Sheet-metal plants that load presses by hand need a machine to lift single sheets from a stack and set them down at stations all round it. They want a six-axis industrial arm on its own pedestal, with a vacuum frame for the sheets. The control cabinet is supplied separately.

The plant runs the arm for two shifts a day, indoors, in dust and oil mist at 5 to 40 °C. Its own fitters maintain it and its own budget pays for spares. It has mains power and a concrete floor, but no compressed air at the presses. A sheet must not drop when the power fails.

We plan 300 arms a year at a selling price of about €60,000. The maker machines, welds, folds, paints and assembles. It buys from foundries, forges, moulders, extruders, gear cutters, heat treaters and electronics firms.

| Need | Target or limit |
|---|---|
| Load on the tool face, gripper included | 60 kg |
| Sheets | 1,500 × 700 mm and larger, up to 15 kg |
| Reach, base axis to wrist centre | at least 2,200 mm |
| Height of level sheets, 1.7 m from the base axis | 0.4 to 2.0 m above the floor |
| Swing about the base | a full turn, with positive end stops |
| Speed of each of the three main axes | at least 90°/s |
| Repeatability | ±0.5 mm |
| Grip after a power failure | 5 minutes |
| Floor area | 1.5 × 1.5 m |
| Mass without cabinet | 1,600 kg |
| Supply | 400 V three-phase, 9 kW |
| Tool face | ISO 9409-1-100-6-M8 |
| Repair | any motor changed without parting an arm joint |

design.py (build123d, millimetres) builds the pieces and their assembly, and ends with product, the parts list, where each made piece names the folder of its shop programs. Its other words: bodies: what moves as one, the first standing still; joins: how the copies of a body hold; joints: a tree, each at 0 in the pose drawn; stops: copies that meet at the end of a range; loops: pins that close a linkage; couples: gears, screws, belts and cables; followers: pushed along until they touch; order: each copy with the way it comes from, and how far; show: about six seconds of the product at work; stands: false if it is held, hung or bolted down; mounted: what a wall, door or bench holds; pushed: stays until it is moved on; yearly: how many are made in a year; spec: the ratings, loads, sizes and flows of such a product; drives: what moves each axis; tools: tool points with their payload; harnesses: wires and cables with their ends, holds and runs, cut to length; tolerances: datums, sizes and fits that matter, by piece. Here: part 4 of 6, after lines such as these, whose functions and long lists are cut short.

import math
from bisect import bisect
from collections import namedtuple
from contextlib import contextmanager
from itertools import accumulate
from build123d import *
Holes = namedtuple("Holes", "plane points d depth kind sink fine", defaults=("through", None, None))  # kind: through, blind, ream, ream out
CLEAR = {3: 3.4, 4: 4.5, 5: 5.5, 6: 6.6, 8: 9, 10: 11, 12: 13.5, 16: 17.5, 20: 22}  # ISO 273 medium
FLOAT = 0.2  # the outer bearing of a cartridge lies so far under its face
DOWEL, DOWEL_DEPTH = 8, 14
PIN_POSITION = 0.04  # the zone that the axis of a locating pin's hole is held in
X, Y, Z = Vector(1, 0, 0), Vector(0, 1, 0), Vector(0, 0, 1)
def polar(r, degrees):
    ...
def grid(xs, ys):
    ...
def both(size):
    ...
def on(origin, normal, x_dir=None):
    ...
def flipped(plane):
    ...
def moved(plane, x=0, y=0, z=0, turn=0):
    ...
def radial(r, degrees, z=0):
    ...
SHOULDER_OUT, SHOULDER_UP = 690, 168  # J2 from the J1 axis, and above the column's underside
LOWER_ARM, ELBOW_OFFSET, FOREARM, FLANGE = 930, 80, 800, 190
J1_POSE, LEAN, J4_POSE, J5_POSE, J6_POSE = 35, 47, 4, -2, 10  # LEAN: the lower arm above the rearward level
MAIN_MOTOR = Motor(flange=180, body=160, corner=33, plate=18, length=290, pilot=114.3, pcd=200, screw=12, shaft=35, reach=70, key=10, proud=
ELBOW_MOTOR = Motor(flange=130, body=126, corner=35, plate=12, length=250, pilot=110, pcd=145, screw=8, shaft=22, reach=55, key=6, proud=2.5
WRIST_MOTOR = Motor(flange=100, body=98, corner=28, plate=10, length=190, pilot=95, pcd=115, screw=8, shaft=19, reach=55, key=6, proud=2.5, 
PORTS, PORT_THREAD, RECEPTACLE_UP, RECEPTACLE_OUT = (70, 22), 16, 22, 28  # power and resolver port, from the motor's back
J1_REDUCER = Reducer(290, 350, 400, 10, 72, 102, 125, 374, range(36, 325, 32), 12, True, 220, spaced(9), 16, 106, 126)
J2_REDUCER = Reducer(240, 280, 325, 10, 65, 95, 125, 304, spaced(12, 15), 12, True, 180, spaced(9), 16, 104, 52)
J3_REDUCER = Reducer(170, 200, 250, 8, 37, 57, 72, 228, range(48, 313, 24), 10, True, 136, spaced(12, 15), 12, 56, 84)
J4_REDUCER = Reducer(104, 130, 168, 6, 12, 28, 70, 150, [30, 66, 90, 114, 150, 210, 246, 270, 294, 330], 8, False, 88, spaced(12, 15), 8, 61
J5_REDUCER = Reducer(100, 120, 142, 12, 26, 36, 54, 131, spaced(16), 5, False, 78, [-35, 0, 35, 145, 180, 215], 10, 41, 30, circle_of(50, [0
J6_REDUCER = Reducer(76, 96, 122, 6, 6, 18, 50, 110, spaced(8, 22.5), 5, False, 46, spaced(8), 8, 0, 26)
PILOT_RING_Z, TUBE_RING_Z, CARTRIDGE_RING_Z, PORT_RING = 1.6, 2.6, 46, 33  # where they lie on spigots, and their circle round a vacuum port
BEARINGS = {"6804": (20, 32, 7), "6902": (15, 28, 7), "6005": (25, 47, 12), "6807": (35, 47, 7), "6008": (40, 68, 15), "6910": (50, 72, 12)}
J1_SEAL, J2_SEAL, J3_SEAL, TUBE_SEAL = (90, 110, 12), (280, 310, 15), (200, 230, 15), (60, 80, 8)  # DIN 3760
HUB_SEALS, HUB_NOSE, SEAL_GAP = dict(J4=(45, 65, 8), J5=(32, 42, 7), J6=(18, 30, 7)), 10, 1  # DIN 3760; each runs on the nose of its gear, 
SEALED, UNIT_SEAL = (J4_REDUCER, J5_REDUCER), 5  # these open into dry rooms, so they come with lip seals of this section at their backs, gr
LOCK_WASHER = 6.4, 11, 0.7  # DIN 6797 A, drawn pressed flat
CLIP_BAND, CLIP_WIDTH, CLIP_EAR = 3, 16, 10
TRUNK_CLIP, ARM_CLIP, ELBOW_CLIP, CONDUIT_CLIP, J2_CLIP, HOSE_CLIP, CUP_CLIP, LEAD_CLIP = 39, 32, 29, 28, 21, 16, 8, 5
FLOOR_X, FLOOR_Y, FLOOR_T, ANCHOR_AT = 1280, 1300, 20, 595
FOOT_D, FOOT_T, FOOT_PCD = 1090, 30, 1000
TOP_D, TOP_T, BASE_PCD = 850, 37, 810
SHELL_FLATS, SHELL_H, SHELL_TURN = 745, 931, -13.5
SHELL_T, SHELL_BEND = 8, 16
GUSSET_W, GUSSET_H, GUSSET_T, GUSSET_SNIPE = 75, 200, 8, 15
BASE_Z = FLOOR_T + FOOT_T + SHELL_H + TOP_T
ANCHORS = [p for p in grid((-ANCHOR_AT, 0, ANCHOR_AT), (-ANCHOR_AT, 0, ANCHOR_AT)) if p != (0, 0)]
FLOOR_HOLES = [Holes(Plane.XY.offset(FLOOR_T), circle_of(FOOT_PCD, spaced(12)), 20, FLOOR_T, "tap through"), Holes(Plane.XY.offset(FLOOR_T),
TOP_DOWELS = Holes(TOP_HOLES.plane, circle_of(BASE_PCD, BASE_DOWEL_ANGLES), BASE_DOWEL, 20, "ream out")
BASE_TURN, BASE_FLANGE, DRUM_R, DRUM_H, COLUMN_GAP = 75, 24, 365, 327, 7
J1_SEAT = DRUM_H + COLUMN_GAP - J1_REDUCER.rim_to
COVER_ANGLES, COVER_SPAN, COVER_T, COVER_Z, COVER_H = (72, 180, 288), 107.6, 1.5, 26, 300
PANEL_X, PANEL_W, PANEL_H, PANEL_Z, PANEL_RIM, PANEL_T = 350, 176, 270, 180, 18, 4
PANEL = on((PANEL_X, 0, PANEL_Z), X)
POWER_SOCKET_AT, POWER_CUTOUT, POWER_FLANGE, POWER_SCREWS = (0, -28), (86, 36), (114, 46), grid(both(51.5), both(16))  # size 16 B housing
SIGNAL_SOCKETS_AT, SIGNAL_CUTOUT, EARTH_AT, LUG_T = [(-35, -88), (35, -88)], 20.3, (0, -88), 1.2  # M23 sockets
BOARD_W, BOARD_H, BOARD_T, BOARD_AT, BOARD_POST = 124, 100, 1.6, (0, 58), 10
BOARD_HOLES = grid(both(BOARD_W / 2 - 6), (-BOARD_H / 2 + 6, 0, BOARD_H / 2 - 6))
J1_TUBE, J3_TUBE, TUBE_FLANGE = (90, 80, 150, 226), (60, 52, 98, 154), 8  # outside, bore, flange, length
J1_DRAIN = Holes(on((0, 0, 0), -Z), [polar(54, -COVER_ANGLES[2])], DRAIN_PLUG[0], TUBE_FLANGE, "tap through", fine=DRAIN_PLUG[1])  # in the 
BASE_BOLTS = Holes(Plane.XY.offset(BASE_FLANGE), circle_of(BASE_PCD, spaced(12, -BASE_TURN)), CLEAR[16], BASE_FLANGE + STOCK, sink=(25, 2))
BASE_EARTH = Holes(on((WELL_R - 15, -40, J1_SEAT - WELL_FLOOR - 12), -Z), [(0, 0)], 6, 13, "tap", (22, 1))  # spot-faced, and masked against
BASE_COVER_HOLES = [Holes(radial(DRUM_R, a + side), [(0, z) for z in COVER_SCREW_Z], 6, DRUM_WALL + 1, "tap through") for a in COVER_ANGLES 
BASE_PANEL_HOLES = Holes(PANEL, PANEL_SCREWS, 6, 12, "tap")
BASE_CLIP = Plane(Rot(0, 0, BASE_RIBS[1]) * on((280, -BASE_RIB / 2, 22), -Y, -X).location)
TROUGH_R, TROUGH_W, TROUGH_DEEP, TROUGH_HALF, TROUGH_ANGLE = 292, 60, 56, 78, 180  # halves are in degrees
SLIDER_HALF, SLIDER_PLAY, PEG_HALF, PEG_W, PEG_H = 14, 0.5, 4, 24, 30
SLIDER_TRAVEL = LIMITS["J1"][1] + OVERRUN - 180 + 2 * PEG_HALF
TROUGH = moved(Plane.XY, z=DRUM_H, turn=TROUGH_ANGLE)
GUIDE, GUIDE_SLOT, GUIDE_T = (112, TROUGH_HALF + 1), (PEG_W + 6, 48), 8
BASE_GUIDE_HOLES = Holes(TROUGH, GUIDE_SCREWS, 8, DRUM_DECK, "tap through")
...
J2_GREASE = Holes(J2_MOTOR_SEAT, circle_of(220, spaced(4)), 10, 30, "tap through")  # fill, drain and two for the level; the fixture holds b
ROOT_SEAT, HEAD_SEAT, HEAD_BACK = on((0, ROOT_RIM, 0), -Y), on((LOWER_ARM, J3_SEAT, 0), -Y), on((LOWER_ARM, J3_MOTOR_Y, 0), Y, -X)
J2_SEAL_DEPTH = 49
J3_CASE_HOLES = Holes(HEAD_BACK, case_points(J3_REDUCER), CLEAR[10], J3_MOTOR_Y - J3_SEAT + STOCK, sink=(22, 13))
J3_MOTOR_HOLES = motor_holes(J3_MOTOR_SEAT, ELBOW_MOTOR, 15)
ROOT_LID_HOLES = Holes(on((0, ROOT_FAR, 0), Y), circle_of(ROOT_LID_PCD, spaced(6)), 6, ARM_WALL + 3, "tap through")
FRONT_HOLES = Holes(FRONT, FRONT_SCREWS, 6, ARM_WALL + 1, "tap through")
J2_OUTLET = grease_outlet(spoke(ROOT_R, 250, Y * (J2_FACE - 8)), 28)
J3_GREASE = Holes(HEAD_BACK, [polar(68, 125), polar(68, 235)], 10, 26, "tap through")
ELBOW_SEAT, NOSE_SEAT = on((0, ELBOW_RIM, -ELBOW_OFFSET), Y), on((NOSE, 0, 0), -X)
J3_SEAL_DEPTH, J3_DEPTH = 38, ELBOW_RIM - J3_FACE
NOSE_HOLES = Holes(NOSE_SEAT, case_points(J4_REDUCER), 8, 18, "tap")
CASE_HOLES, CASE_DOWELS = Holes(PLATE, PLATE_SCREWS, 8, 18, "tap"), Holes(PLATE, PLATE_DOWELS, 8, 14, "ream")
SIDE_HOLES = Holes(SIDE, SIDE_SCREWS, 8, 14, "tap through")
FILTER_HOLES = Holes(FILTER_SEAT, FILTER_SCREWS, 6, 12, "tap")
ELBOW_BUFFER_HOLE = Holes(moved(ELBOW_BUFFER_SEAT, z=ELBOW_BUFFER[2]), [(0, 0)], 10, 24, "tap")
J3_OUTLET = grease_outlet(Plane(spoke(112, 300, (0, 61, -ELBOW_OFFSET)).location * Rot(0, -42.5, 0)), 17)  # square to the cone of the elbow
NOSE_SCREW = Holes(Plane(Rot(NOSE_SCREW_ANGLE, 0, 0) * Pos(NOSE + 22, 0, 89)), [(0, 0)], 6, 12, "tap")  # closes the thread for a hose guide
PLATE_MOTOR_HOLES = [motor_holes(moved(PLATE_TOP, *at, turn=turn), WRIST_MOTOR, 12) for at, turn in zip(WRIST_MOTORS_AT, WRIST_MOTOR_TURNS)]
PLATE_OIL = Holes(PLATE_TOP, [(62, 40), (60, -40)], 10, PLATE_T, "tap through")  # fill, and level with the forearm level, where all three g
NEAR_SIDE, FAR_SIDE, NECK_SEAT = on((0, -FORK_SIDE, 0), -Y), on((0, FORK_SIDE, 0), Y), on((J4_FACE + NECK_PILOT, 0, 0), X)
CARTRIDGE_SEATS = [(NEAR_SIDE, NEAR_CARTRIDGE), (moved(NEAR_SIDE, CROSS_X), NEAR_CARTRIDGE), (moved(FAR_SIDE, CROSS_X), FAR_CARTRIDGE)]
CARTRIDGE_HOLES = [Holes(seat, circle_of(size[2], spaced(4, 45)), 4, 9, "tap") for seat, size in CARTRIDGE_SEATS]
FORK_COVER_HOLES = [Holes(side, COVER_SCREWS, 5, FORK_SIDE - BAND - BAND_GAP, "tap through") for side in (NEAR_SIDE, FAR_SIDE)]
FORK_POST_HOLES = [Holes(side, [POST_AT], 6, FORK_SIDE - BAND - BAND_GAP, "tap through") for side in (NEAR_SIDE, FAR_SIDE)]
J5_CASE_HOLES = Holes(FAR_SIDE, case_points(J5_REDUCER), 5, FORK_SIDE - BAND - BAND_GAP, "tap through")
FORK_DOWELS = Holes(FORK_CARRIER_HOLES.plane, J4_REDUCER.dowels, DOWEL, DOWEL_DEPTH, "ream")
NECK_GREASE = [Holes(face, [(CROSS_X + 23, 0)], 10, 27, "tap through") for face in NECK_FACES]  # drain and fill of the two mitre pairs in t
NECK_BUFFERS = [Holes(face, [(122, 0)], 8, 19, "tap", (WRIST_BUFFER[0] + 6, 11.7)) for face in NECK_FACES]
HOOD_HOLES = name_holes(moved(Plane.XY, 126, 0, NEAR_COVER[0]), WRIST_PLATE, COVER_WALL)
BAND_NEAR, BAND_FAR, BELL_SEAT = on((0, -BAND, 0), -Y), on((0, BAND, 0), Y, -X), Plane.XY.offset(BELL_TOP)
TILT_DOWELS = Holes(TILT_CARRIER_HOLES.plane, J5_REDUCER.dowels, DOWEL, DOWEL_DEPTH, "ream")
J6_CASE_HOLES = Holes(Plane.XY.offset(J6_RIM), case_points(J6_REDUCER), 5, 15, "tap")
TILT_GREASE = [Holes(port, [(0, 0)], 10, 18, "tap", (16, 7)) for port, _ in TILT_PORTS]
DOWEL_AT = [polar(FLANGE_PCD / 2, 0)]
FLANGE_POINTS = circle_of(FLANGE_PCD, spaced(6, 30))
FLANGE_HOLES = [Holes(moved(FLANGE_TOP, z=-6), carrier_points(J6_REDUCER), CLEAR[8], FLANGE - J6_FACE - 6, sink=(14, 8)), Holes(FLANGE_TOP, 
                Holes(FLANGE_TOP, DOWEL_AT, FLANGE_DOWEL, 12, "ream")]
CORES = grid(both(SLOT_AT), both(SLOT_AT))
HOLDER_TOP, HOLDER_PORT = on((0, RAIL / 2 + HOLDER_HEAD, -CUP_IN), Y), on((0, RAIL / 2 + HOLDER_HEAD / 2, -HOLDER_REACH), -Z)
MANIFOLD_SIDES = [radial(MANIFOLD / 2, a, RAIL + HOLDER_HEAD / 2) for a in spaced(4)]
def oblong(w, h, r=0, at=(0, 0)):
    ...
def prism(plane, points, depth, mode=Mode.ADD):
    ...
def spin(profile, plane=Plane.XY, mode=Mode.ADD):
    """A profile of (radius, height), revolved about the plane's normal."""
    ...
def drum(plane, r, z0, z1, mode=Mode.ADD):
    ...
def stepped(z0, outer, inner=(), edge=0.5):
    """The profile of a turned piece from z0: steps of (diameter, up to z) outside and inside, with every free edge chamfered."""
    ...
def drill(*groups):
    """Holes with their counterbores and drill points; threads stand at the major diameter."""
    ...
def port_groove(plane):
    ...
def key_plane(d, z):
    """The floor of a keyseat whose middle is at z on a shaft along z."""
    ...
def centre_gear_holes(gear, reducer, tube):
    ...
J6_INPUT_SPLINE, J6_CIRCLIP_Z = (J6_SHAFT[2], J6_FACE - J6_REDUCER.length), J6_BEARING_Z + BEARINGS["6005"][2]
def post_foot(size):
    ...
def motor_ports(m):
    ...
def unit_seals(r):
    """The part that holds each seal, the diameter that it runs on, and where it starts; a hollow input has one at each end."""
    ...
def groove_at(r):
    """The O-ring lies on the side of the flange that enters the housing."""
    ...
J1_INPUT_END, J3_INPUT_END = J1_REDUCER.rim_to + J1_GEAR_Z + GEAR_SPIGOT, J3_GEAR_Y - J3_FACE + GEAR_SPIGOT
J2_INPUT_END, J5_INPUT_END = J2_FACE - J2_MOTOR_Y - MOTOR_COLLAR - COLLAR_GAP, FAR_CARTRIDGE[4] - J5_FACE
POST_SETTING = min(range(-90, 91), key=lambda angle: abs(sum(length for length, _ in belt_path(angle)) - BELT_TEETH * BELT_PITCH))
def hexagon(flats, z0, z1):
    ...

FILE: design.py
def name_plate(size):
    with BuildPart() as plate:
        prism(Plane.XY, oblong(*size[:2], 3), RATING_PLATE[2])
        drill(Holes(Plane.XY.offset(RATING_PLATE[2]), name_holes(Plane.XY, size, 0).points, CLEAR[size[2]], RATING_PLATE[2]))
    return plate.part


def make_cheek_name_plate():
    return name_plate(CHEEK_PLATE)


def make_beam_name_plate():
    return name_plate(BEAM_PLATE)


def make_wrist_name_plate():
    return name_plate(WRIST_PLATE)


def make_power_socket():
    with BuildPart() as socket:
        prism(Plane.XY, oblong(*POWER_FLANGE, 4), 4)
        prism(Plane.XY, oblong(POWER_CUTOUT[0] + 6, POWER_CUTOUT[1] + 6, 4), 28)
        prism(Plane.XY, oblong(POWER_CUTOUT[0] - 2, POWER_CUTOUT[1] - 2, 3), -PANEL_T)
        prism(Plane.XY.offset(28), oblong(*POWER_CUTOUT, 2), -12, Mode.SUBTRACT)
        drill(Holes(Plane.XY.offset(4), POWER_SCREWS, CLEAR[4], 4))
    return socket.part


def make_signal_socket():
    with BuildPart() as socket:
        spin(stepped(-12, [(20, 0), (28, 4), (23, 22)]))
        drum(Plane.XY, 9, 12, 22, Mode.SUBTRACT)
    return socket.part


def make_nut(d, flats, height):
    with BuildPart() as nut:
        hexagon(flats, 0, height)
        Hole(d / 2)
    return nut.part


PUMP_INLET, PUMP_GLAND = on((-PUMP_R - 12, 150, PUMP_AXIS), -X), on((-PUMP_R - 28, -96, PUMP_AXIS), -X)


def make_vacuum_pump():
    axis = on((0, 0, PUMP_AXIS), Y)
    with BuildPart() as pump:
        spin([(0, PUMP_FAN), (PUMP_R, PUMP_FAN, 22), (PUMP_R, PUMP_FAN + 75), (PUMP_R - 12, PUMP_FAN + 75), (PUMP_R - 12, 30), (PUMP_R, 30), (PUMP_R, 55), (PUMP_R - 10, 55), (PUMP_R - 10, PUMP_END, 15), (0, PUMP_END)], axis)
        with BuildSketch(axis.offset(PUMP_FAN + 75)):  # cooling fins
            with PolarLocations(PUMP_R - 9, 24, 7.5):
                Rectangle(14, 3)
        extrude(amount=-45 - PUMP_FAN)
        with BuildSketch(axis.offset(PUMP_FAN)):  # fan grille
            with Locations(*[p for p in grid(range(-48, 49, 12), range(-48, 49, 12)) if math.hypot(*p) < 54]):
                Rectangle(8, 8)
        extrude(amount=6, mode=Mode.SUBTRACT)
        prism(Plane.XY, oblong(204, 126, 10), 8)
        prism(Plane.XY, oblong(60, 110, 6), 34)
        prism(PUMP_GLAND, oblong(76, 66, 6), -50)  # terminal box
        drum(PUMP_INLET, 11, -30, 0)
        spin([(0, 0), (16, 0), (16, 22), (28, 22, 3), (28, 90, 22), (0, 90)], on((50, 10, PUMP_AXIS + 40), Z))  # silencer
        drill(Holes(Plane.XY.offset(8), PUMP_FEET, CLEAR[8], 8))
    return pump.part


FILTER_PORTS = [on((FILTER_L / 2 + 12, y, FILTER_H / 2 + 3), X) for y in both(13)]
CHECK_VALVE_L = 45


def make_vacuum_filter():
    with BuildPart() as case:
        prism(Plane.XY, oblong(FILTER_L, FILTER_W, 4), FILTER_H)
        for port in FILTER_PORTS:
            drum(port, 10, -14, 0)
        drum(FILTER_PORTS[1], PORT_THREAD / 2, -10, 0, Mode.SUBTRACT)
        drill(Holes(Plane.XY.offset(FILTER_H), FILTER_SCREWS, CLEAR[6], FILTER_H, sink=(11, FILTER_H - 10)))
    return case.part


def make_check_valve():
    with BuildPart() as valve:
        spin(stepped(-9, [(PORT_THREAD, 0), (21, CHECK_VALVE_L)]))
        hexagon(22, 0, 12)
    return valve.part


VALVE_OUT, VALVE_IN = Plane(Pos(VALVE_BARREL[0], 0, VALVE_BARREL[1]) * radial(57, 255).location), on((*VALVE_INLET, -10), -Z)
VALVE_COIL = on((-20, -VALVE_H / 2, 40), -Y)


def make_vacuum_valve():
    with BuildPart() as valve:
        prism(Plane.XY, oblong(VALVE_W, VALVE_H, 4), VALVE_D)
        prism(Plane.XY, oblong(22, 40, 3, (VALVE_BARREL[0], 0)), VALVE_BARREL[1])
        spin(stepped(-VALVE_H - 18, [(26, -42), (38, -20), (TOOL_HOSE + 5, 0)], edge=1), VALVE_OUT)
        drum(VALVE_IN, 10, -12, 0)
        drill(Holes(Plane.XY.offset(VALVE_D), VALVE_SCREWS, CLEAR[6], VALVE_D, sink=(11, VALVE_D - UNIT_FOOT)))
    return valve.part


BOX_WINDOW = oblong(BOX_W - 40, BOX_H - 66, 5, (0, 4))
BOX_PORTS = [on((x, -BOX_H / 2, z), -Y) for x, z in ((70, 60), (-45, 60), (-80, 60))]


def make_io_box():
    with BuildPart() as box:
        prism(Plane.XY, oblong(BOX_W, BOX_H, 8), BOX_D)
        fillet(box.faces().sort_by(Axis.Z)[-1].edges(), 3)
        prism(Plane.XY.offset(BOX_D), BOX_WINDOW, -4, Mode.SUBTRACT)
        drill(Holes(Plane.XY.offset(BOX_D), BOX_SCREWS, CLEAR[6], BOX_D, sink=(11, BOX_D - UNIT_FOOT)))
    return box.part


def make_io_window():
    with BuildPart() as pane:
        prism(Plane.XY.offset(BOX_D - 4), BOX_WINDOW, 3)
    return pane.part


INLET_PIPE, INLET_PIVOT = on((0, -INLET_REACH, -INLET_DROP), -Y), Axis((0, -INLET_REACH, -INLET_DROP - INLET_BEND), X)
INLET_MOUTH = Plane(Pos(INLET_PIVOT.position) * Rot(HOSE_FALL, 0, 0) * on((0, 0, INLET_BEND), -Y).location)
INLET_TAPS = [on((-8, -63, -INLET_DROP - 20), -Z), on((-32, 0, -28), -X)]  # for the vacuum switch and the gauge
SWITCH_PORT = Plane.XY.offset(SWITCH_D)


def make_inlet_elbow():
    with BuildPart() as elbow:
        prism(Plane.XY, oblong(MANIFOLD, MANIFOLD, 5), -8)
        drum(Plane.XY, 20, -INLET_DROP - 20, 0)
        spin(stepped(-INLET_REACH, [(30, -60), (TOOL_HOSE + 17, 0)], edge=1), INLET_PIPE)
        revolve(INLET_PIPE * Face(Wire.make_circle(TOOL_HOSE / 2 + 2.5), [Wire.make_circle(11)]), INLET_PIVOT, HOSE_FALL)
        for tap in INLET_TAPS:
            drum(tap, 9, -15, 0)
            drum(tap, 5, -8, 0, Mode.SUBTRACT)
            drum(tap, 2.5, -22, 0, Mode.SUBTRACT)
        drum(Plane.XY, 12.5, -INLET_DROP - 14, 0, Mode.SUBTRACT)
        drum(INLET_PIPE, 11, -INLET_REACH, 0, Mode.SUBTRACT)
        port_groove(Plane.XY)
        drill(Holes(Plane.XY, INLET_SCREWS, CLEAR[6], 8))
    return elbow.part

def make_vacuum_switch():
    with BuildPart() as switch:
        prism(Plane.XY, oblong(SWITCH_L, SWITCH_H / 2, 3), UNIT_FOOT)
        prism(Plane.XY, oblong(26, SWITCH_H, 3), SWITCH_D)
        drum(on((0, 0, 15), X), 14, 30, SWITCH_L / 2)
        drum(SWITCH_PORT, 5, -8, 0, Mode.SUBTRACT)
        drill(Holes(Plane.XY.offset(UNIT_FOOT), SWITCH_THREADS.points, CLEAR[6], UNIT_FOOT))
    return switch.part


def make_vacuum_gauge():
    with BuildPart() as gauge:
        spin(stepped(-7, [(10, 0), (14, 4), (40, 24)], edge=1))
        drum(Plane.XY, 17.5, 23, 24, Mode.SUBTRACT)
    return gauge.part


def make_sheet_sensor():
    with BuildPart() as sensor:
        prism(Plane.XY, oblong(SENSOR_L, SENSOR_H, 2), SENSOR_D)
        drill(Holes(Plane.XY.offset(SENSOR_D), SENSOR_SCREWS, CLEAR[8], SENSOR_D, sink=(14, SENSOR_D - 10)))
    return sensor.part


def make_suction_cup():
    r = CUP_D / 2
    with BuildPart() as cup:
        spin([(3, -8), (6, -8), (6, 0), (17, 0), (17, 10), (r - 32, 12), (r - 24, 18), (r - 12, 22), (r, CUP_H - 3), (r, CUP_H), (r - 4, CUP_H), (r - 22, CUP_H - 8), (3, CUP_H - 10)])
    return cup.part


FITTING_L, FLOW_VALVE_L = 18, 26


def make_push_in_fitting(length):
    with BuildPart() as fitting:
        spin(stepped(-7, [(10, 0), (13, length)]))
        hexagon(14, 0, 9)
        Hole(2.5)
    return fitting.part


def make_corner_bracket():
    with BuildPart() as bracket:
        prism(Plane.XY.offset(-CORNER_W / 2), [(0, 0), (CORNER_L, 0), (CORNER_L, CORNER_T), (CORNER_T, CORNER_L), (0, CORNER_L)], CORNER_W)
        with Locations((CORNER_T, CORNER_T)):
            Box(CORNER_L, CORNER_L, CORNER_W - CORNER_T, align=(Align.MIN, Align.MIN, Align.CENTER), mode=Mode.SUBTRACT)
        drill(*(Holes(foot.offset(CORNER_T), [(0, 0)], CLEAR[8], CORNER_T) for foot in CORNER_FEET))
    return bracket.part


def make_end_cap():
    with BuildPart() as cap:
        prism(Plane.XY, oblong(RAIL, RAIL, 3), CAP_T)
        for core in CORES:  # pegs with three barbs each
            spin([(0, 0), *((RAIL_CORE / 2 + out, -z - back) for z in (0, 4, 8) for out, back in ((-0.4, 0), (-0.4, 2), (0.2, 2))), (RAIL_CORE / 2 - 0.4, -12), (0, -12)], moved(Plane.XY, *core))
    return cap.part


# ================================================================ places, bodies and order of assembly
BASE = Pos(0, 0, BASE_Z) * Rot(0, 0, BASE_TURN)
COLUMN = Pos(0, 0, BASE_Z + DRUM_H + COLUMN_GAP) * Rot(0, 0, J1_POSE)
ARM = COLUMN * Pos(-SHOULDER_OUT, 0, SHOULDER_UP) * Rot(0, -LEAN, 0)
FORE = ARM * Pos(LOWER_ARM, 0, 0) * Rot(0, LEAN, 0) * Pos(0, 0, ELBOW_OFFSET)
FORK = FORE * Pos(-FOREARM, 0, 0) * Rot(J4_POSE, 0, 0)
TILT = FORK * Rot(0, J5_POSE, 0)
TOOL = TILT * Rot(0, 0, J6_POSE)
WORLD, OVER = Location(), Rot(180, 0, 0)

PLACES, BODIES, JOINS, SCREWS, BENCHES = {}, {"frame": []}, [], {}, [[]]


def up(z):
    return Pos(0, 0, z)


def pin_holes(holes):
    """What the drawing asks of the holes of locating pins."""
    return {"features": [{"at": spot(holes.plane.location, *point, -4), "d": holes.d, "size": "H7", "position": PIN_POSITION} for point in holes.points]}


def spot(frame, *point):
    return [round(v, 4) for v in (frame * Pos(*(point or (0, 0, 0)))).position]


def way(frame, direction=Z):
    return [round(v, 7) for v in (frame * Pos(direction)).position - frame.position]


def place(piece, body, *frames):
    first = len(PLACES.setdefault(piece, []))
    PLACES[piece] += frames
    names = [f"{piece}-{first + k + 1}" for k in range(len(frames))]
    BODIES.setdefault(body, []).extend(names)
    return names


def step(names, frame, travel, direction=Z):
    BENCHES[-1].append({"put": names, "from": way(frame, direction), "travel": travel} if BENCHES[-1] else {"put": names})
    return names


def fit(piece, body, frame, travel=40, direction=Z, points=((0, 0),)):
    return step(place(piece, body, *[frame * Pos(*p) for p in points]), frame, travel, direction)


def roundabout(frame, *onward):
    """The last step reaches its place round a corner."""
    last = BENCHES[-1][-1]
    travel = last.pop("travel")
    last["path"] = [[v * travel for v in last.pop("from")], way(frame, Vector(*onward))]


@contextmanager
def bench(name, frame, travel, direction=Z):
    """What is fitted inside is built aside, and goes on as one."""
    BENCHES.append([])
    yield
    steps = BENCHES.pop()
    BENCHES[0].append({"group": name, "steps": steps})
    step(["@" + name], frame, travel, direction)


def join(kind, names, *others):
    JOINS.extend([name, other, kind] for name in names for other in others)


def screws(d, length, body, frame, points=((0, 0),), kind="Cap screw", travel=0):
    piece = f"{kind} M{d}x{length}"
    SCREWS[piece] = ({"Button screw": "ISO7380", "Sunk screw": "ISO10642"}.get(kind, "ISO4762"), d, length)
    return fit(piece, body, frame, travel or length + 2, points=points)


def screw_down(frame, holes, grip, length, body, kind="Cap screw"):
    """Screws into tapped holes through a piece as thick as grip."""
    return screws(holes.d, length, body, frame * holes.plane.location * up(grip), holes.points, kind)


def screws_from_the_side(d, length, body, frame, points, outward=(4, 4)):
    for point in points:
        screws(d, length, body, frame, [point])
        roundabout(frame, outward[0] * point[0], outward[1] * point[1])


def clip(d, body, frame, length=16, onward=()):
    name, = fit(f"Cable clip {d}", body, frame, 20)
    if onward:
        roundabout(*onward)
    screw_down(frame, clip_hole(Plane.XY, d), CLIP_BAND, length, body)
    if onward:
        roundabout(*onward)
    return {"by": name, "at": spot(frame, 0, 0, d / 2 + CLIP_BAND), "along": way(frame, Y)}


def bearing(size, frame, shaft, shaft_body, housing, housing_body, direction=Z, travel=40):
    """Where no shaft or no housing is named, that ring slides."""
    inner, outer = place(f"Bearing {size} inner ring", shaft_body, frame), place(f"Bearing {size} outer ring", housing_body, frame)
    for ring, seat in ((inner, shaft), (outer, housing)):
        if seat:
            join("press", ring, seat)
    step(inner + outer, frame, travel, direction)
    return outer


def o_ring(d, body, frame):
    O_RINGS.add(d)
    BENCHES[-1].append({"put": place(f"O-ring {d:.0f}", body, frame), "in_place": "opened"})  # it is stretched over its spigot


MOTORS = {"Main motor": MAIN_MOTOR, "Elbow motor": ELBOW_MOTOR, "Wrist motor": WRIST_MOTOR}
REDUCERS = dict(J1=J1_REDUCER, J2=J2_REDUCER, J3=J3_REDUCER, J4=J4_REDUCER, J5=J5_REDUCER, J6=J6_REDUCER)
DRIVES, SOCKETS, O_RINGS = {}, {}, set()


def motor(axis, size, body, frame, rotor_turn, swivel):
    """frame: on the flange, z along the shaft, x toward the sockets."""
    m = MOTORS[size]
    fixed = [place(f"{size} {part}", body, frame)[0] for part in ("housing", "stator", "brake", "resolver")]
    rotor = place(f"{size} rotor", f"{axis} rotor", frame * Rot(0, 0, rotor_turn))
    DRIVES[axis] = [fixed[0], *rotor], frame
    step(fixed + rotor, frame, 100)
    o_ring(m.pilot, body, frame * up(PILOT_RING_Z))
    for use, port in zip(("power", "resolver"), motor_ports(m)):
        at = frame * port.location * Rot(0, 0, swivel)
        SOCKETS[f"{axis} {use}"] = {"on": fit("Angle socket", body, at, 12)[0], "by": "M23", "at": spot(at, RECEPTACLE_OUT, 0, RECEPTACLE_UP), "out": way(at, X), "keyed": "coded insert and axis label"}


def pinion_on(axis, size, rotor):
    m, body = MOTORS[size], f"{axis} rotor"
    tip, washer = rotor * up(m.reach + 1), f"Washer {m.shaft + 6}"
    fit(f"{axis} pinion", body, tip * OVER, 90, -Z)
    fit(washer, body, tip)
    screws(m.draw, 2 * m.draw, body, tip * up(WASHERS[washer][2]))


def reducer(axis, travel, case, carrier, inlet):
    """case, carrier, inlet: the body and the place of each part."""
    r = REDUCERS[axis]
    parts = {"case": case, "carrier": carrier, "input": inlet}
    names = [place(f"{axis} reducer {part}", *where)[0] for part, where in parts.items()]
    for holder, _, z in unit_seals(r):
        body, frame = parts[holder]
        names += place(f"{axis} reducer {holder} seal", body, frame * up(z + UNIT_SEAL) * OVER if z > r.length / 2 else frame * up(z))
        join("press", names[-1:], f"{axis} reducer {holder}-1")
    step(names, case[1], travel)
    o_ring(r.body, case[0], case[1] * up(groove_at(r)))


def tube(axis, size, body, frame, travel, *drains):
    with bench(f"{axis} tube", frame, travel):
        fit(f"{axis} cable tube", body, frame * up(-TUBE_FLANGE))
        o_ring(size[2], body, frame * up(TUBE_RING_Z - TUBE_FLANGE))
        for drain in drains:
            fit("Drain plug", body, frame * up(-TUBE_FLANGE) * drain.plane.location, 12, points=drain.points)


def carrier_bolts(axis, frame, length, body):
    r = REDUCERS[axis]
    screws(r.out_screw, length, body, frame * up(r.grip), carrier_points(r))


def dowels(frame, holes, body, seat):
    join("press", fit("Dowel 8x24", body, frame * holes.plane.location * up(-holes.depth), points=holes.points), seat)


def diamond_pin(face, point, body, seat):
    """Its head stands out of the face, relieved toward the face's origin."""
    turn = math.degrees(math.atan2(point[1], point[0]))
    join("press", fit("Diamond pin 8x24", body, face * Pos(*point, -DOWEL_DEPTH) * Rot(0, 0, turn)), seat)


def plate_on(piece, body, frame, holes, length):
    fit(piece, body, frame * holes.plane.location)
    screw_down(frame, holes, RATING_PLATE[2], length, body, "Button screw")


def pulley(piece, body, frame, shaft, own_body=None):
    join("press", fit("Parallel key", body, frame * key_plane(STUB_D, STUB_KEY).location, 6), shaft)
    bush = place(f"{piece} bush", body, frame)
    step(place(piece, own_body or body, frame) + bush, frame, 40)
    join("clamp", bush, shaft)


def belt(axis, post, holes, size, screw):
    """With the roller off, a belt is hooked over the flanged pulley and slid onto the plain one."""
    cheek = FORK * holes.plane.location
    BENCHES[-1].append({"put": place("Toothed belt", "wrist fork", cheek * up(size[4] - FORK_SIDE + BELT_MIDDLE)), "in_place": "wound"})  # it is endless, and laid on slack
    foot = cheek * Pos(*POST_AT) * Rot(0, 0, POST_SETTING) * Pos(POST_THROW, 0)
    seat, top = foot * up(post_foot(size)), cheek * Pos(*POST_AT, post_foot(size) + ROLLER[2])
    fit(post, "wrist fork", foot)
    step(place("Tension roller hub", "wrist fork", seat) + place("Tension roller shell", f"{axis} roller", seat), seat, 40)
    fit("Washer 22", "wrist fork", top)
    screws(6, screw, "wrist fork", top * up(WASHERS["Washer 22"][2]), kind="Button screw")


def drum_cover(k):
    fit("Drum cover", "frame", BASE * Rot(0, 0, COVER_ANGLES[k]), 23, X)
    roundabout(BASE, 0, 0, 20)
    BENCHES[-1][-1]["path"].append(way(BASE, Vector(*polar(300, COVER_ANGLES[k]))))
    for holes in BASE_COVER_HOLES[2 * k:2 * k + 2]:
        screw_down(BASE, holes, COVER_T, 10, "frame", "Button screw")


WASHERS = {"Washer 60": (10, 60, 4), "Washer 41": (8, 41, 3), "Washer 28": (6, 28, 2), "Washer 25": (6, 25, 2), "Washer 22": (6, 22, 2), "Washer 21": (10, 21, 3)}
HOLDS = {}
# Cap screws are class 12.9, button and sunk screws 10.9; all go in with medium threadlocker, except the two earth screws, which toothed washers lock.
# Preloads on cast aluminium: 80 kN for M16, 45 for M12, 30 for M10 on a washer or on steel, 16 for M8; 8 kN for M8 across a profile.

# ---- pedestal: fillet welds to both flanges, butt seams down two facets
fit("Floor plate", "frame", WORLD)
ANCHOR_NAMES = fit("Floor anchor", "frame", up(FLOOR_T), points=ANCHORS)
with bench("pedestal", WORLD, 60):
    SHELL = up(FLOOR_T + FOOT_T) * Rot(0, 0, SHELL_TURN)
    fit("Foot flange", "frame", up(FLOOR_T))
    for half in (0, 180):
        shell = fit("Half shell", "frame", SHELL * Rot(0, 0, half))
        join("weld", shell, "Foot flange-1", "Top flange-1")
        for facet in (45, 135):
            join("weld", fit("Gusset", "frame", SHELL * Rot(0, 0, half + facet) * on((SHELL_FLATS / 2 - SHELL_T, -GUSSET_T / 2, 0), Y, -X).location, 40, Y), "Foot flange-1", *shell)
    join("weld", ["Half shell-1"], "Half shell-2")
    fit("Top flange", "frame", up(BASE_Z - TOP_T))
screw_down(WORLD, FLOOR_HOLES[0], FOOT_T, 50, "frame")
join("press", fit("Dowel 12x32", "frame", up(BASE_Z - TOP_DOWELS.depth), points=TOP_DOWELS.points), "Top flange-1")

# ---- base and J1
with bench("base", BASE, 40):
    fit("Base", "frame", BASE)
    HOLDS["base"] = clip(TRUNK_CLIP, "frame", BASE * BASE_CLIP.location, onward=(BASE, 0, 0, -80))
drum_cover(1)
screws(16, 50, "frame", BASE * up(BASE_FLANGE - BASE_BOLTS.sink[1]), BASE_BOLTS.points)
DECK = BASE * TROUGH.location
fit("Trailing stop", "trailing stop", DECK, 80)
for side in both((TROUGH_HALF + SLIDER_HALF + SLIDER_TRAVEL) / 2):
    fit("J1 buffer", "frame", DECK * Rot(0, 0, side), 80)
fit("Stop guide", "frame", DECK)
screw_down(BASE, BASE_GUIDE_HOLES, GUIDE_T, 20, "frame", "Button screw")
J1 = BASE * up(J1_SEAT)
tube("J1", J1_TUBE, "frame", J1, 140, J1_DRAIN)
J1_TURN = J1_POSE + J1_MOTOR_ANGLE - BASE_TURN
J1_CASE = J1 * Rot(0, 0, J1_TURN)
with bench("J1 reducer", J1, 240):
    reducer("J1", 0, ("column", J1_CASE), ("frame", J1), ("J1 input", J1_CASE))
    o_ring(J1_REDUCER.carrier, "frame", J1 * up(PILOT_RING_Z))
carrier_bolts("J1", J1, 130, "frame")
fit("J1 gear", "J1 input", J1_CASE * up(J1_INPUT_END - GEAR_SPIGOT), 100)
screws(5, 30, "J1 input", J1_CASE * up(J1_INPUT_END - GEAR_SPIGOT + J1_GEAR.z1), centre_gear_holes(J1_GEAR, J1_REDUCER, J1_TUBE).points)
fit("Column", "column", COLUMN, 260)
screws(12, 120, "column", COLUMN * HUB_TOP.location * up(-J1_CASE_HOLES.sink[1]), J1_CASE_HOLES.points)
join("press", fit("J1 seal", "column", COLUMN * up(HUB_H) * OVER, 30, -Z), "Column-1")
J1_MOTOR = COLUMN * J1_MOTOR_SEAT.location * Rot(0, 0, 90) * OVER
with bench("J1 motor", J1_MOTOR, 110, -Z):
    motor("J1", "Main motor", "column", J1_MOTOR, 180 / J1_PINION.teeth, 100)
    pinion_on("J1", "Main motor", J1_MOTOR * Rot(0, 0, 180 / J1_PINION.teeth))
screw_down(COLUMN, J1_MOTOR_HOLES, MAIN_MOTOR.plate, 35, "column")
fit("Trunk bracket", "column", COLUMN * BRACKET_SEAT.location)
screw_down(COLUMN, COLUMN_BRACKET_HOLES, BRACKET_T, 12, "column")
HOLDS["hub"] = clip(TRUNK_CLIP, "column", COLUMN * BRACKET_SEAT.location * TRUNK_BRACKET_FACE.location, 10)
HOLDS["deck"] = clip(ARM_CLIP, "column", COLUMN * DECK_CLIP.location)
HOLDS["shoulder"] = clip(J2_CLIP, "column", COLUMN * SHOULDER_CLIP.location)

# ---- lower arm and J2
J2 = ARM * on((0, J2_FACE, 0), -Y).location
J2_MOTOR = COLUMN * J2_MOTOR_SEAT.location * Rot(0, 0, -90) * OVER
J2_CASE = COLUMN * on((-SHOULDER_OUT, J2_FACE, SHOULDER_UP), -Y).location
fit("Chin buffer", "column", COLUMN * CHIN_SEAT.location, 200)
with bench("lower arm", J2, 70, -Z):
    fit("Lower arm", "lower arm", ARM)
    fit("Drain plug", "lower arm", ARM * J2_OUTLET[0].plane.location, 14)
    join("glue", fit("Arm liner", "lower arm", ARM, 40, Y), "Lower arm-1")
    join("press", fit("J2 seal", "lower arm", ARM * ROOT_SEAT.location * up(J2_SEAL[2] - J2_SEAL_DEPTH) * OVER, 60, -Z), "Lower arm-1")
    reducer("J2", 110, ("column", J2_CASE), ("lower arm", J2), ("J2 rotor", J2_CASE * Rot(0, 0, -90)))
    carrier_bolts("J2", J2, 140, "lower arm")
screws(12, 70, "column", COLUMN * J2_CASE_HOLES.plane.location * up(-J2_CASE_HOLES.sink[1]), J2_CASE_HOLES.points)
for holes, travel in ((J1_GREASE, 12), (J2_GREASE, 110)):
    fit("Grease plug", "column", COLUMN * holes.plane.location, travel, points=holes.points)
with bench("J2 motor", J2_MOTOR, 180, -Z):
    motor("J2", "Main motor", "column", J2_MOTOR, 0, 45)
screw_down(COLUMN, J2_MOTOR_HOLES, MAIN_MOTOR.plate, 35, "column")
fit("Rear buffer", "column", COLUMN * BUFFER_SEAT.location)
screw_down(COLUMN, BUFFER_HOLES, BUFFER_FOOT, 25, "column")
fit("Front buffer", "column", COLUMN * STOP_FACE.location, 14, points=STOP_HOLES.points)
fit("Rating plate", "column", COLUMN * RATING_SEAT.location)
for holes, grip in zip(CHEEK_HOLES, (RATING_PLATE[2], 0, 0)):  # the last four close the threads for a cable guide
    screw_down(COLUMN, holes, grip, 10, "column", "Button screw")
for piece, holes in zip(("Cheek name plate", "Beam name plate"), NAME_HOLES):
    plate_on(piece, "column", COLUMN, holes, 10)
screw_down(ARM, ARM_SIDE_HOLES, 0, 10, "lower arm", "Button screw")
PUMP = COLUMN * PUMP_SEAT.location
fit("Vacuum pump", "column", PUMP)
screws(8, 20, "column", PUMP * up(8), PUMP_FEET, travel=220)

# ---- forearm and J3
J3 = FORE * on((0, J3_FACE, -ELBOW_OFFSET), Y).location
J3_CASE = ARM * HEAD_BACK.location * up(J3_FACE - J3_MOTOR_Y)
with bench("forearm", J3, 110, -Z):
    fit("Forearm", "forearm", FORE)
    fit("Drain plug", "forearm", FORE * J3_OUTLET[0].plane.location, 12)
    screw_down(FORE, NOSE_SCREW, 0, 10, "forearm", "Button screw")
    join("glue", fit("Elbow liner", "forearm", FORE, 80, -Y), "Forearm-1")
    fit("Elbow buffer", "forearm", FORE * ELBOW_BUFFER_SEAT.location, 60)
    fit("Washer 60", "forearm", FORE * ELBOW_BUFFER_HOLE.plane.location)
    screw_down(FORE, ELBOW_BUFFER_HOLE, WASHERS["Washer 60"][2], 25, "forearm")
    join("press", fit("J3 seal", "forearm", J3 * up(J3_DEPTH + J3_SEAL[2] - J3_SEAL_DEPTH) * OVER, 50, -Z), "Forearm-1")
    join("press", fit("Tube bush", "forearm", J3 * up(-TUBE_FLANGE - BUSH_L) * OVER, 90, -Z), "Forearm-1")
    tube("J3", J3_TUBE, "forearm", J3, 90)
    reducer("J3", 180, ("lower arm", J3_CASE), ("forearm", J3), ("J3 input", J3_CASE))
    carrier_bolts("J3", J3, 80, "forearm")
    fit("J3 gear", "J3 input", J3_CASE * up(J3_INPUT_END - GEAR_SPIGOT), 80)
    screws(5, 25, "J3 input", J3_CASE * up(J3_INPUT_END - GEAR_SPIGOT + J3_GEAR.z1), centre_gear_holes(J3_GEAR, J3_REDUCER, J3_TUBE).points)
J3_SINKS = ARM * HEAD_BACK.location * up(-J3_CASE_HOLES.sink[1])
fit("Washer 21", "lower arm", J3_SINKS, 20, points=J3_CASE_HOLES.points)
screws(10, 90, "lower arm", J3_SINKS * up(WASHERS["Washer 21"][2]), J3_CASE_HOLES.points)
join("press", fit("J3 tube seal", "lower arm", ARM * HEAD_BACK.location * OVER, 120, -Z), "Lower arm-1")
join("press", fit("Tube bush", "forearm", J3 * up(J3_TUBE[3] - TUBE_FLANGE)), "J3 cable tube-1")
fit("Grease plug", "lower arm", ARM * HEAD_BACK.location, 12, points=J3_GREASE.points)
J3_MOTOR = ARM * J3_MOTOR_SEAT.location * Rot(0, 0, 90) * OVER
with bench("J3 motor", J3_MOTOR, 180, -Z):
    motor("J3", "Elbow motor", "lower arm", J3_MOTOR, 90 + 180 / J3_PINION.teeth, 75)
    pinion_on("J3", "Elbow motor", J3_MOTOR * Rot(0, 0, 90 + 180 / J3_PINION.teeth))
screw_down(ARM, J3_MOTOR_HOLES, ELBOW_MOTOR.plate, 25, "lower arm")
HOLDS["arm"] = clip(ARM_CLIP, "lower arm", ARM * ARM_CLIP_SEAT.location)
ROOT_END = ARM * ROOT_LID_HOLES.plane.location
fit("Root lid", "lower arm", ROOT_END)
screw_down(ARM, ROOT_LID_HOLES, LID_T, 12, "lower arm", "Button screw")
fit("Grommet", "lower arm", ROOT_END, 20)

# ---- wrist, built on the bench with its three shafts
J4 = FORK * on((J4_FACE, 0, 0), X).location
J5 = TILT * moved(BAND_FAR, z=J5_FACE - BAND).location
J5_CASE = FORK * FAR_SIDE.location * up(J5_FACE - FORK_SIDE)
J6 = TOOL * up(J6_FACE) * OVER
CROSS = FORK * on((CROSS_X, 0, 0), X).location
SHAFT_TURNS = 0, 180 / LARGE_MITRE[0], 180 / SMALL_MITRE[0]  # a tooth of each drive mitre meets a space of its mate
J5_DRIVE, J6_DRIVE = (CROSS * Rot(0, 0, turn) for turn in SHAFT_TURNS[1:])
J6_INPUT = TILT * Rot(0, 0, SHAFT_TURNS[2] - J5_POSE)


def mitre_cartridge(k, side, mitre, body, pulley_body=None):
    seat, size = CARTRIDGE_SEATS[k]
    apex = FORK * seat.location * up(-FORK_SIDE)
    gear = f"{mitre}-{len(PLACES.get(mitre, [])) + 1}"
    with bench(body, apex, 60):
        fit(mitre, body, apex)
        bearing("6902", apex * up(size[3]), gear, body, None, "wrist fork", travel=80)
        fit(f"{side} cartridge", "wrist fork", apex, 80)
        bearing("6902", apex * up(size[4] - BEARINGS["6902"][2] - FLOAT), gear, body, None, "wrist fork")
        fit(f"{side} shim", "wrist fork", apex * up(FORK_SIDE), 60, -Z)
        o_ring(size[0], "wrist fork", apex * up(CARTRIDGE_RING_Z))
    screw_down(FORK, CARTRIDGE_HOLES[k], CARTRIDGE_FLANGE, 12, "wrist fork", "Sunk screw")
    pulley("Flanged pulley" if k else "Plain pulley", body, apex * up(size[4]), gear, pulley_body)

with bench("wrist", J4, 1000, -Z):
    fit("Wrist fork", "wrist fork", FORK)
    diamond_pin(FORK * FORK_DOWELS.plane.location, *FORK_DOWELS.points, "wrist fork", "Wrist fork-1")
    for grease, pocket in zip(NECK_GREASE, NECK_BUFFERS):
        fit("Grease plug", "wrist fork", FORK * grease.plane.location, 12, points=grease.points)
        fit("Wrist buffer", "wrist fork", FORK * pocket.plane.location * up(-pocket.sink[1]), 25, points=pocket.points)
    with bench("drive mitres", CROSS, 70):
        fit("J5 drive mitre", "J5 shaft", J5_DRIVE)
        bearing("6008", J4 * up(-BEARINGS["6008"][2]), "J5 drive mitre-1", "J5 shaft", "Wrist fork-1", "wrist fork")
        with bench("J6 drive mitre", CROSS, 40, -Z):
            fit("J6 drive mitre", "J6 shaft", J6_DRIVE)
            for z in (NESTED_SEAT, NESTED_SEAT + 7):
                join("glue", bearing("6804", CROSS * up(z), "J6 drive mitre-1", "J6 shaft", None, "J5 shaft"), "J5 drive mitre-1")
    mitre_cartridge(2, "Far", "J5 cross mitre", "J5 cross shaft")
    mitre_cartridge(1, "Near", "J6 cross mitre", "J6 cross shaft")
    with bench("tilting body", TILT, 220, -X):
        fit("Tilting body", "tilting body", TILT)
        diamond_pin(TILT * TILT_DOWELS.plane.location, *TILT_DOWELS.points, "tilting body", "Tilting body-1")
        for grease in TILT_GREASE:
            fit("Grease plug", "tilting body", TILT * grease.plane.location * up(-grease.sink[1]), 20)
        with bench("J6 input", TILT, 170):
            fit("J6 input mitre", "J6 input", J6_INPUT)
            bearing("6005", TILT * up(J6_BEARING_Z), "J6 input mitre-1", "J6 input", "Tilting body-1", "tilting body", travel=130)
            join("snap", fit("Circlip", "J6 input", J6_INPUT * up(J6_CIRCLIP_Z), 120), "J6 input mitre-1")
        with bench("J6 reducer", TILT, 70):
            reducer("J6", 0, ("tilting body", TILT * up(J6_FACE) * OVER), ("tool", J6), ("J6 input", J6_INPUT * up(J6_FACE) * OVER))
        screw_down(TILT, J6_CASE_HOLES, J6_REDUCER.rim_to - J6_REDUCER.rim_from, 25, "tilting body")
        with bench("tool flange", TOOL, 40):  # its dowel is pressed in while it lies on the press's table
            fit("Tool flange", "tool", TOOL * up(J6_FACE))
            join("press", fit("Dowel 8x50", "tool", TOOL * up(FLANGE - FLANGE_HOLES[2].depth), points=DOWEL_AT), "Tool flange-1")
        screws(8, 16, "tool", TOOL * up(J6_FACE) * FLANGE_HOLES[0].plane.location * up(-FLANGE_HOLES[0].sink[1]), FLANGE_HOLES[0].points)
        bearing("6910", TILT * BAND_NEAR.location * up(-BEARINGS["6910"][2]), None, "wrist fork", "Tilting body-1", "tilting body")
    mitre_cartridge(0, "Near", "J6 cross mitre", "J6 centre shaft", "J6 centre pulley")
    with bench("J5 reducer", J5, 50):
        reducer("J5", 0, ("wrist fork", J5_CASE), ("tilting body", J5), ("J5 input", J5_CASE))
    screw_down(FORK, J5_CASE_HOLES, J5_REDUCER.rim_to - J5_REDUCER.rim_from, 20, "wrist fork")
    carrier_bolts("J5", J5, 60, "tilting body")
    pulley("Plain pulley", "J5 input", J5_CASE * up(J5_INPUT_END), "J5 reducer input-1")
    belt("J5", "Far tension post", FORK_POST_HOLES[1], FAR_CARTRIDGE, 65)
    belt("J6", "Near tension post", FORK_POST_HOLES[0], NEAR_CARTRIDGE, 40)
    reducer("J4", 30, ("forearm", J4 * Rot(0, 0, -J4_POSE)), ("wrist fork", J4), ("J4 shaft", J4))
    carrier_bolts("J4", J4, 75, "wrist fork")
    for axis, front, turn in zip(("J6", "J5", "J4"), (J6_FRONT, J5_FRONT, J4_FRONT), SHAFT_TURNS[::-1]):
        fit(f"{axis} shaft", f"{axis} shaft", J4 * up(front - J4_FACE) * Rot(0, 0, turn), 900)
screws_from_the_side(8, 30, "forearm", FORE * NOSE_SEAT.location * up(J4_REDUCER.rim_to - J4_REDUCER.rim_from), NOSE_HOLES.points)
for piece, holes, size, length in zip(("Near wrist cover", "Far wrist cover"), FORK_COVER_HOLES, (NEAR_COVER, FAR_COVER), (20, 25)):
    cover = fit(piece, "wrist fork", FORK * holes.plane.location, 70)
    screw_down(FORK, holes, size[2], length, "wrist fork")
    join("snap", fit("Cover plug", "wrist fork", FORK * holes.plane.location * up(COVER_TIP)), *cover)
plate_on("Wrist name plate", "wrist fork", FORK * NEAR_SIDE.location, HOOD_HOLES, 6)

# ---- gear case, with 0.8 l of gear oil ISO VG 100, and wrist motors
BACK = FORE * on((0, 0, 0), X).location
J4_WHEEL, J5_WHEEL, J6_WHEEL = (BACK * up(x) * Rot(0, 0, J4_POSE + turn) for x, turn in zip((J4_GEAR_X, J5_GEAR_X, J6_GEAR_X), SHAFT_TURNS))
for axis, wheel, size, body, around, seat in (("J4", J4_WHEEL, "6910", "J4 shaft", "forearm", "Forearm-1"), ("J5", J5_WHEEL, "6807", "J5 wheel", "J4 shaft", "J4 gear-1"), ("J6", J6_WHEEL, "6804", "J6 wheel", "J5 wheel", "J5 gear-1")):
    join("press", fit(f"{axis} hub seal", around, wheel * up(-SEAL_GAP - HUB_SEALS[axis][2]), 110), seat)
    with bench(f"{axis} gear", wheel, 100):
        gear, = fit(f"{axis} gear", body, wheel)
        bearing(size, wheel, gear, body, None, around, -Z)
        if axis == "J6":
            bearing(size, BACK * up(CASE_BACK), gear, body, None, "forearm")
            join("press", fit("Core plug", body, wheel * up(CORE_PLUG_Z)), gear)
fit("Wave washer", "forearm", BACK * up(CASE_BACK + BEARINGS["6804"][2]))  # takes up the end play of the three nested gears
dowels(FORE, CASE_DOWELS, "forearm", "Forearm-1")
fit("Motor plate", "forearm", BACK * up(CASE_BACK))  # it closes the gear case on a bead of liquid gasket, which is no piece here
screw_down(FORE, CASE_HOLES, PLATE_T, 35, "forearm")
for axis, at, (wheel, small, angle), turn, lean, holes in zip(("J4", "J5", "J6"), WRIST_MOTORS_AT, WRIST_STAGES, SHAFT_TURNS, WRIST_MOTOR_TURNS, PLATE_MOTOR_HOLES):
    mesh = angle + 180 + ((angle - J4_POSE - turn) * wheel.teeth - 180) / small.teeth
    flange = BACK * Pos(*at, PLATE_BACK) * Rot(0, 0, 90 + lean) * OVER
    with bench(f"{axis} motor", flange, 100, -Z):  # every pinion passes its motor's bore, so a motor is changed alone
        motor(axis, "Wrist motor", "forearm", flange, 90 + lean - mesh, 80)
        pinion_on(axis, "Wrist motor", flange * Rot(0, 0, 90 + lean - mesh))
    screw_down(BACK * up(CASE_BACK), holes, WRIST_MOTOR.plate, 20, "forearm")
fit("Grease plug", "forearm", BACK * up(PLATE_BACK), 12, points=PLATE_OIL.points)

# ---- equipment on the elbow
HOLDS["elbow"] = clip(ELBOW_CLIP, "forearm", FORE * ELBOW_CLIP_SEAT.location)
HOLDS["crown"] = clip(HOSE_CLIP, "forearm", FORE * CROWN_CLIP_SEAT.location)
FILTER, SIDE_FACE = FORE * FILTER_SEAT.location, FORE * SIDE.location * up(SIDE_T)
BOX, VALVE = SIDE_FACE * Pos(*BOX_AT), SIDE_FACE * Pos(*VALVE_AT)
with bench("filter", FILTER, 40):
    fit("Vacuum filter", "forearm", FILTER)
    fit("Check valve", "forearm", FILTER * FILTER_PORTS[1].location, 12)
screw_down(FORE, FILTER_HOLES, 10, 20, "forearm")
fit("Side plate", "forearm", FORE * SIDE.location)
screw_down(FORE, SIDE_HOLES, SIDE_T, 16, "forearm")
step(place("IO box", "forearm", BOX) + place("IO box window", "forearm", BOX), BOX, 40)
screws(6, 20, "forearm", BOX * up(UNIT_FOOT), BOX_SCREWS)
fit("Vacuum valve", "forearm", VALVE)
screws(6, 20, "forearm", VALVE * up(UNIT_FOOT), VALVE_SCREWS)
HOLDS["side"] = clip(CONDUIT_CLIP, "forearm", FORE * SIDE.location * CONDUIT_CLIP_SEAT.location, 10)

# ---- connector plate with the feedback board
PANEL_BACK = BASE * PANEL.location
BOARD_SEAT = PANEL_BACK * Pos(*BOARD_AT) * OVER
BOND = BASE * BASE_EARTH.plane.location * up(-BASE_EARTH.sink[1])
with bench("earth screw", BOND, 20):
    BOND_SCREW, = screws(6, 12, "frame", BOND * up(LUG_T + LOCK_WASHER[2]), kind="Earth screw")
    fit("Toothed washer", "frame", BOND * up(LUG_T), 20, -Z)
with bench("connector plate", PANEL_BACK, 60):
    fit("Connector plate", "frame", PANEL_BACK)
    fit("Power socket", "frame", PANEL_BACK * Pos(*POWER_SOCKET_AT, PANEL_T))
    screws(4, 8, "frame", PANEL_BACK * Pos(*POWER_SOCKET_AT, PANEL_T + 4), POWER_SCREWS)
    fit("Signal socket", "frame", PANEL_BACK * up(PANEL_T), points=SIGNAL_SOCKETS_AT)
    fit("Socket nut", "frame", PANEL_BACK * up(-4), 20, -Z, SIGNAL_SOCKETS_AT)
    fit("Toothed washer", "frame", PANEL_BACK * up(PANEL_T), points=[EARTH_AT])
    EARTH_SCREW, = screws(6, 16, "frame", PANEL_BACK * up(PANEL_T + LOCK_WASHER[2]), [EARTH_AT], "Earth screw")
    fit("Toothed washer", "frame", PANEL_BACK * up(-LUG_T - LOCK_WASHER[2]), 20, -Z, [EARTH_AT])
    fit("Earth nut", "frame", PANEL_BACK * up(-5.2 - LUG_T - LOCK_WASHER[2]), 20, -Z, [EARTH_AT])
    fit("Standoff", "frame", BOARD_SEAT, 10, points=BOARD_HOLES)
    fit("Feedback board", "frame", BOARD_SEAT * up(BOARD_POST))
    screws(3, 6, "frame", BOARD_SEAT * up(BOARD_POST + BOARD_T), BOARD_HOLES)
screw_down(BASE, BASE_PANEL_HOLES, PANEL_T, 12, "frame", "Button screw")

# ---- covers, closed over the harness
fit("Arm cover", "lower arm", ARM * FRONT.location)
screw_down(ARM, FRONT_HOLES, FRONT_T, 12, "lower arm", "Button screw")
drum_cover(0)
drum_cover(2)

# ---- gripper
RAILS, TOOL_PLATE = TOOL * up(FRAME_Z + RAIL / 2), TOOL * up(TOOL_PLATE_Z)
INLET = TOOL_PLATE * Pos(*MANIFOLD_AT)
SENSOR = RAILS * on((FRAME_W / 2 - RAIL, SENSOR_Y, -SLOT_AT), -X).location
SWITCH = TOOL_PLATE * SWITCH_SEAT.location * flipped(SWITCH_THREADS.plane).location * up(BRACKET_T)
HOLDERS = [RAILS * on((x * FRAME_W / 2, y * INNER_RAIL_Y, 0), X * x, Y * x).location for x, y in grid(both(1), both(1))]
HOLDERS += [RAILS * on((x * (FRAME_W - RAIL) / 2, y * FRAME_L / 2, 0), Y * y, X * -y).location for x, y in grid(both(1), both(1))]
CORNERS = {(x, y): RAILS * Pos(x * INNER_RAIL / 2, y * LONG_RAIL / 2, SLOT_AT) * on((0, 0, 0), Z * x * y, X * -x).location for x, y in grid(both(1), both(1))}
CUP_PORTS, MANIFOLD_OUTLETS = [h * HOLDER_PORT.location for h in HOLDERS], [INLET * up(TOOL_PLATE_T) * side.location * Pos(x, 0) for side in MANIFOLD_SIDES for x in both(MANIFOLD_PORTS)]
CLIP_SCREWS = {(name, side): RAILS * Pos(side * x, y, RAIL / 2) for name, (x, y, _) in CUP_CLIPS.items() for side in both(1)}
fit("Adapter ring", "tool", TOOL * up(FLANGE), 60)
fit("Tool spacer", "tool", TOOL * up(FLANGE + RING_T))
screws(8, 60, "tool", TOOL * up(FLANGE + RING_T + SPACER_FOOT), FLANGE_POINTS)
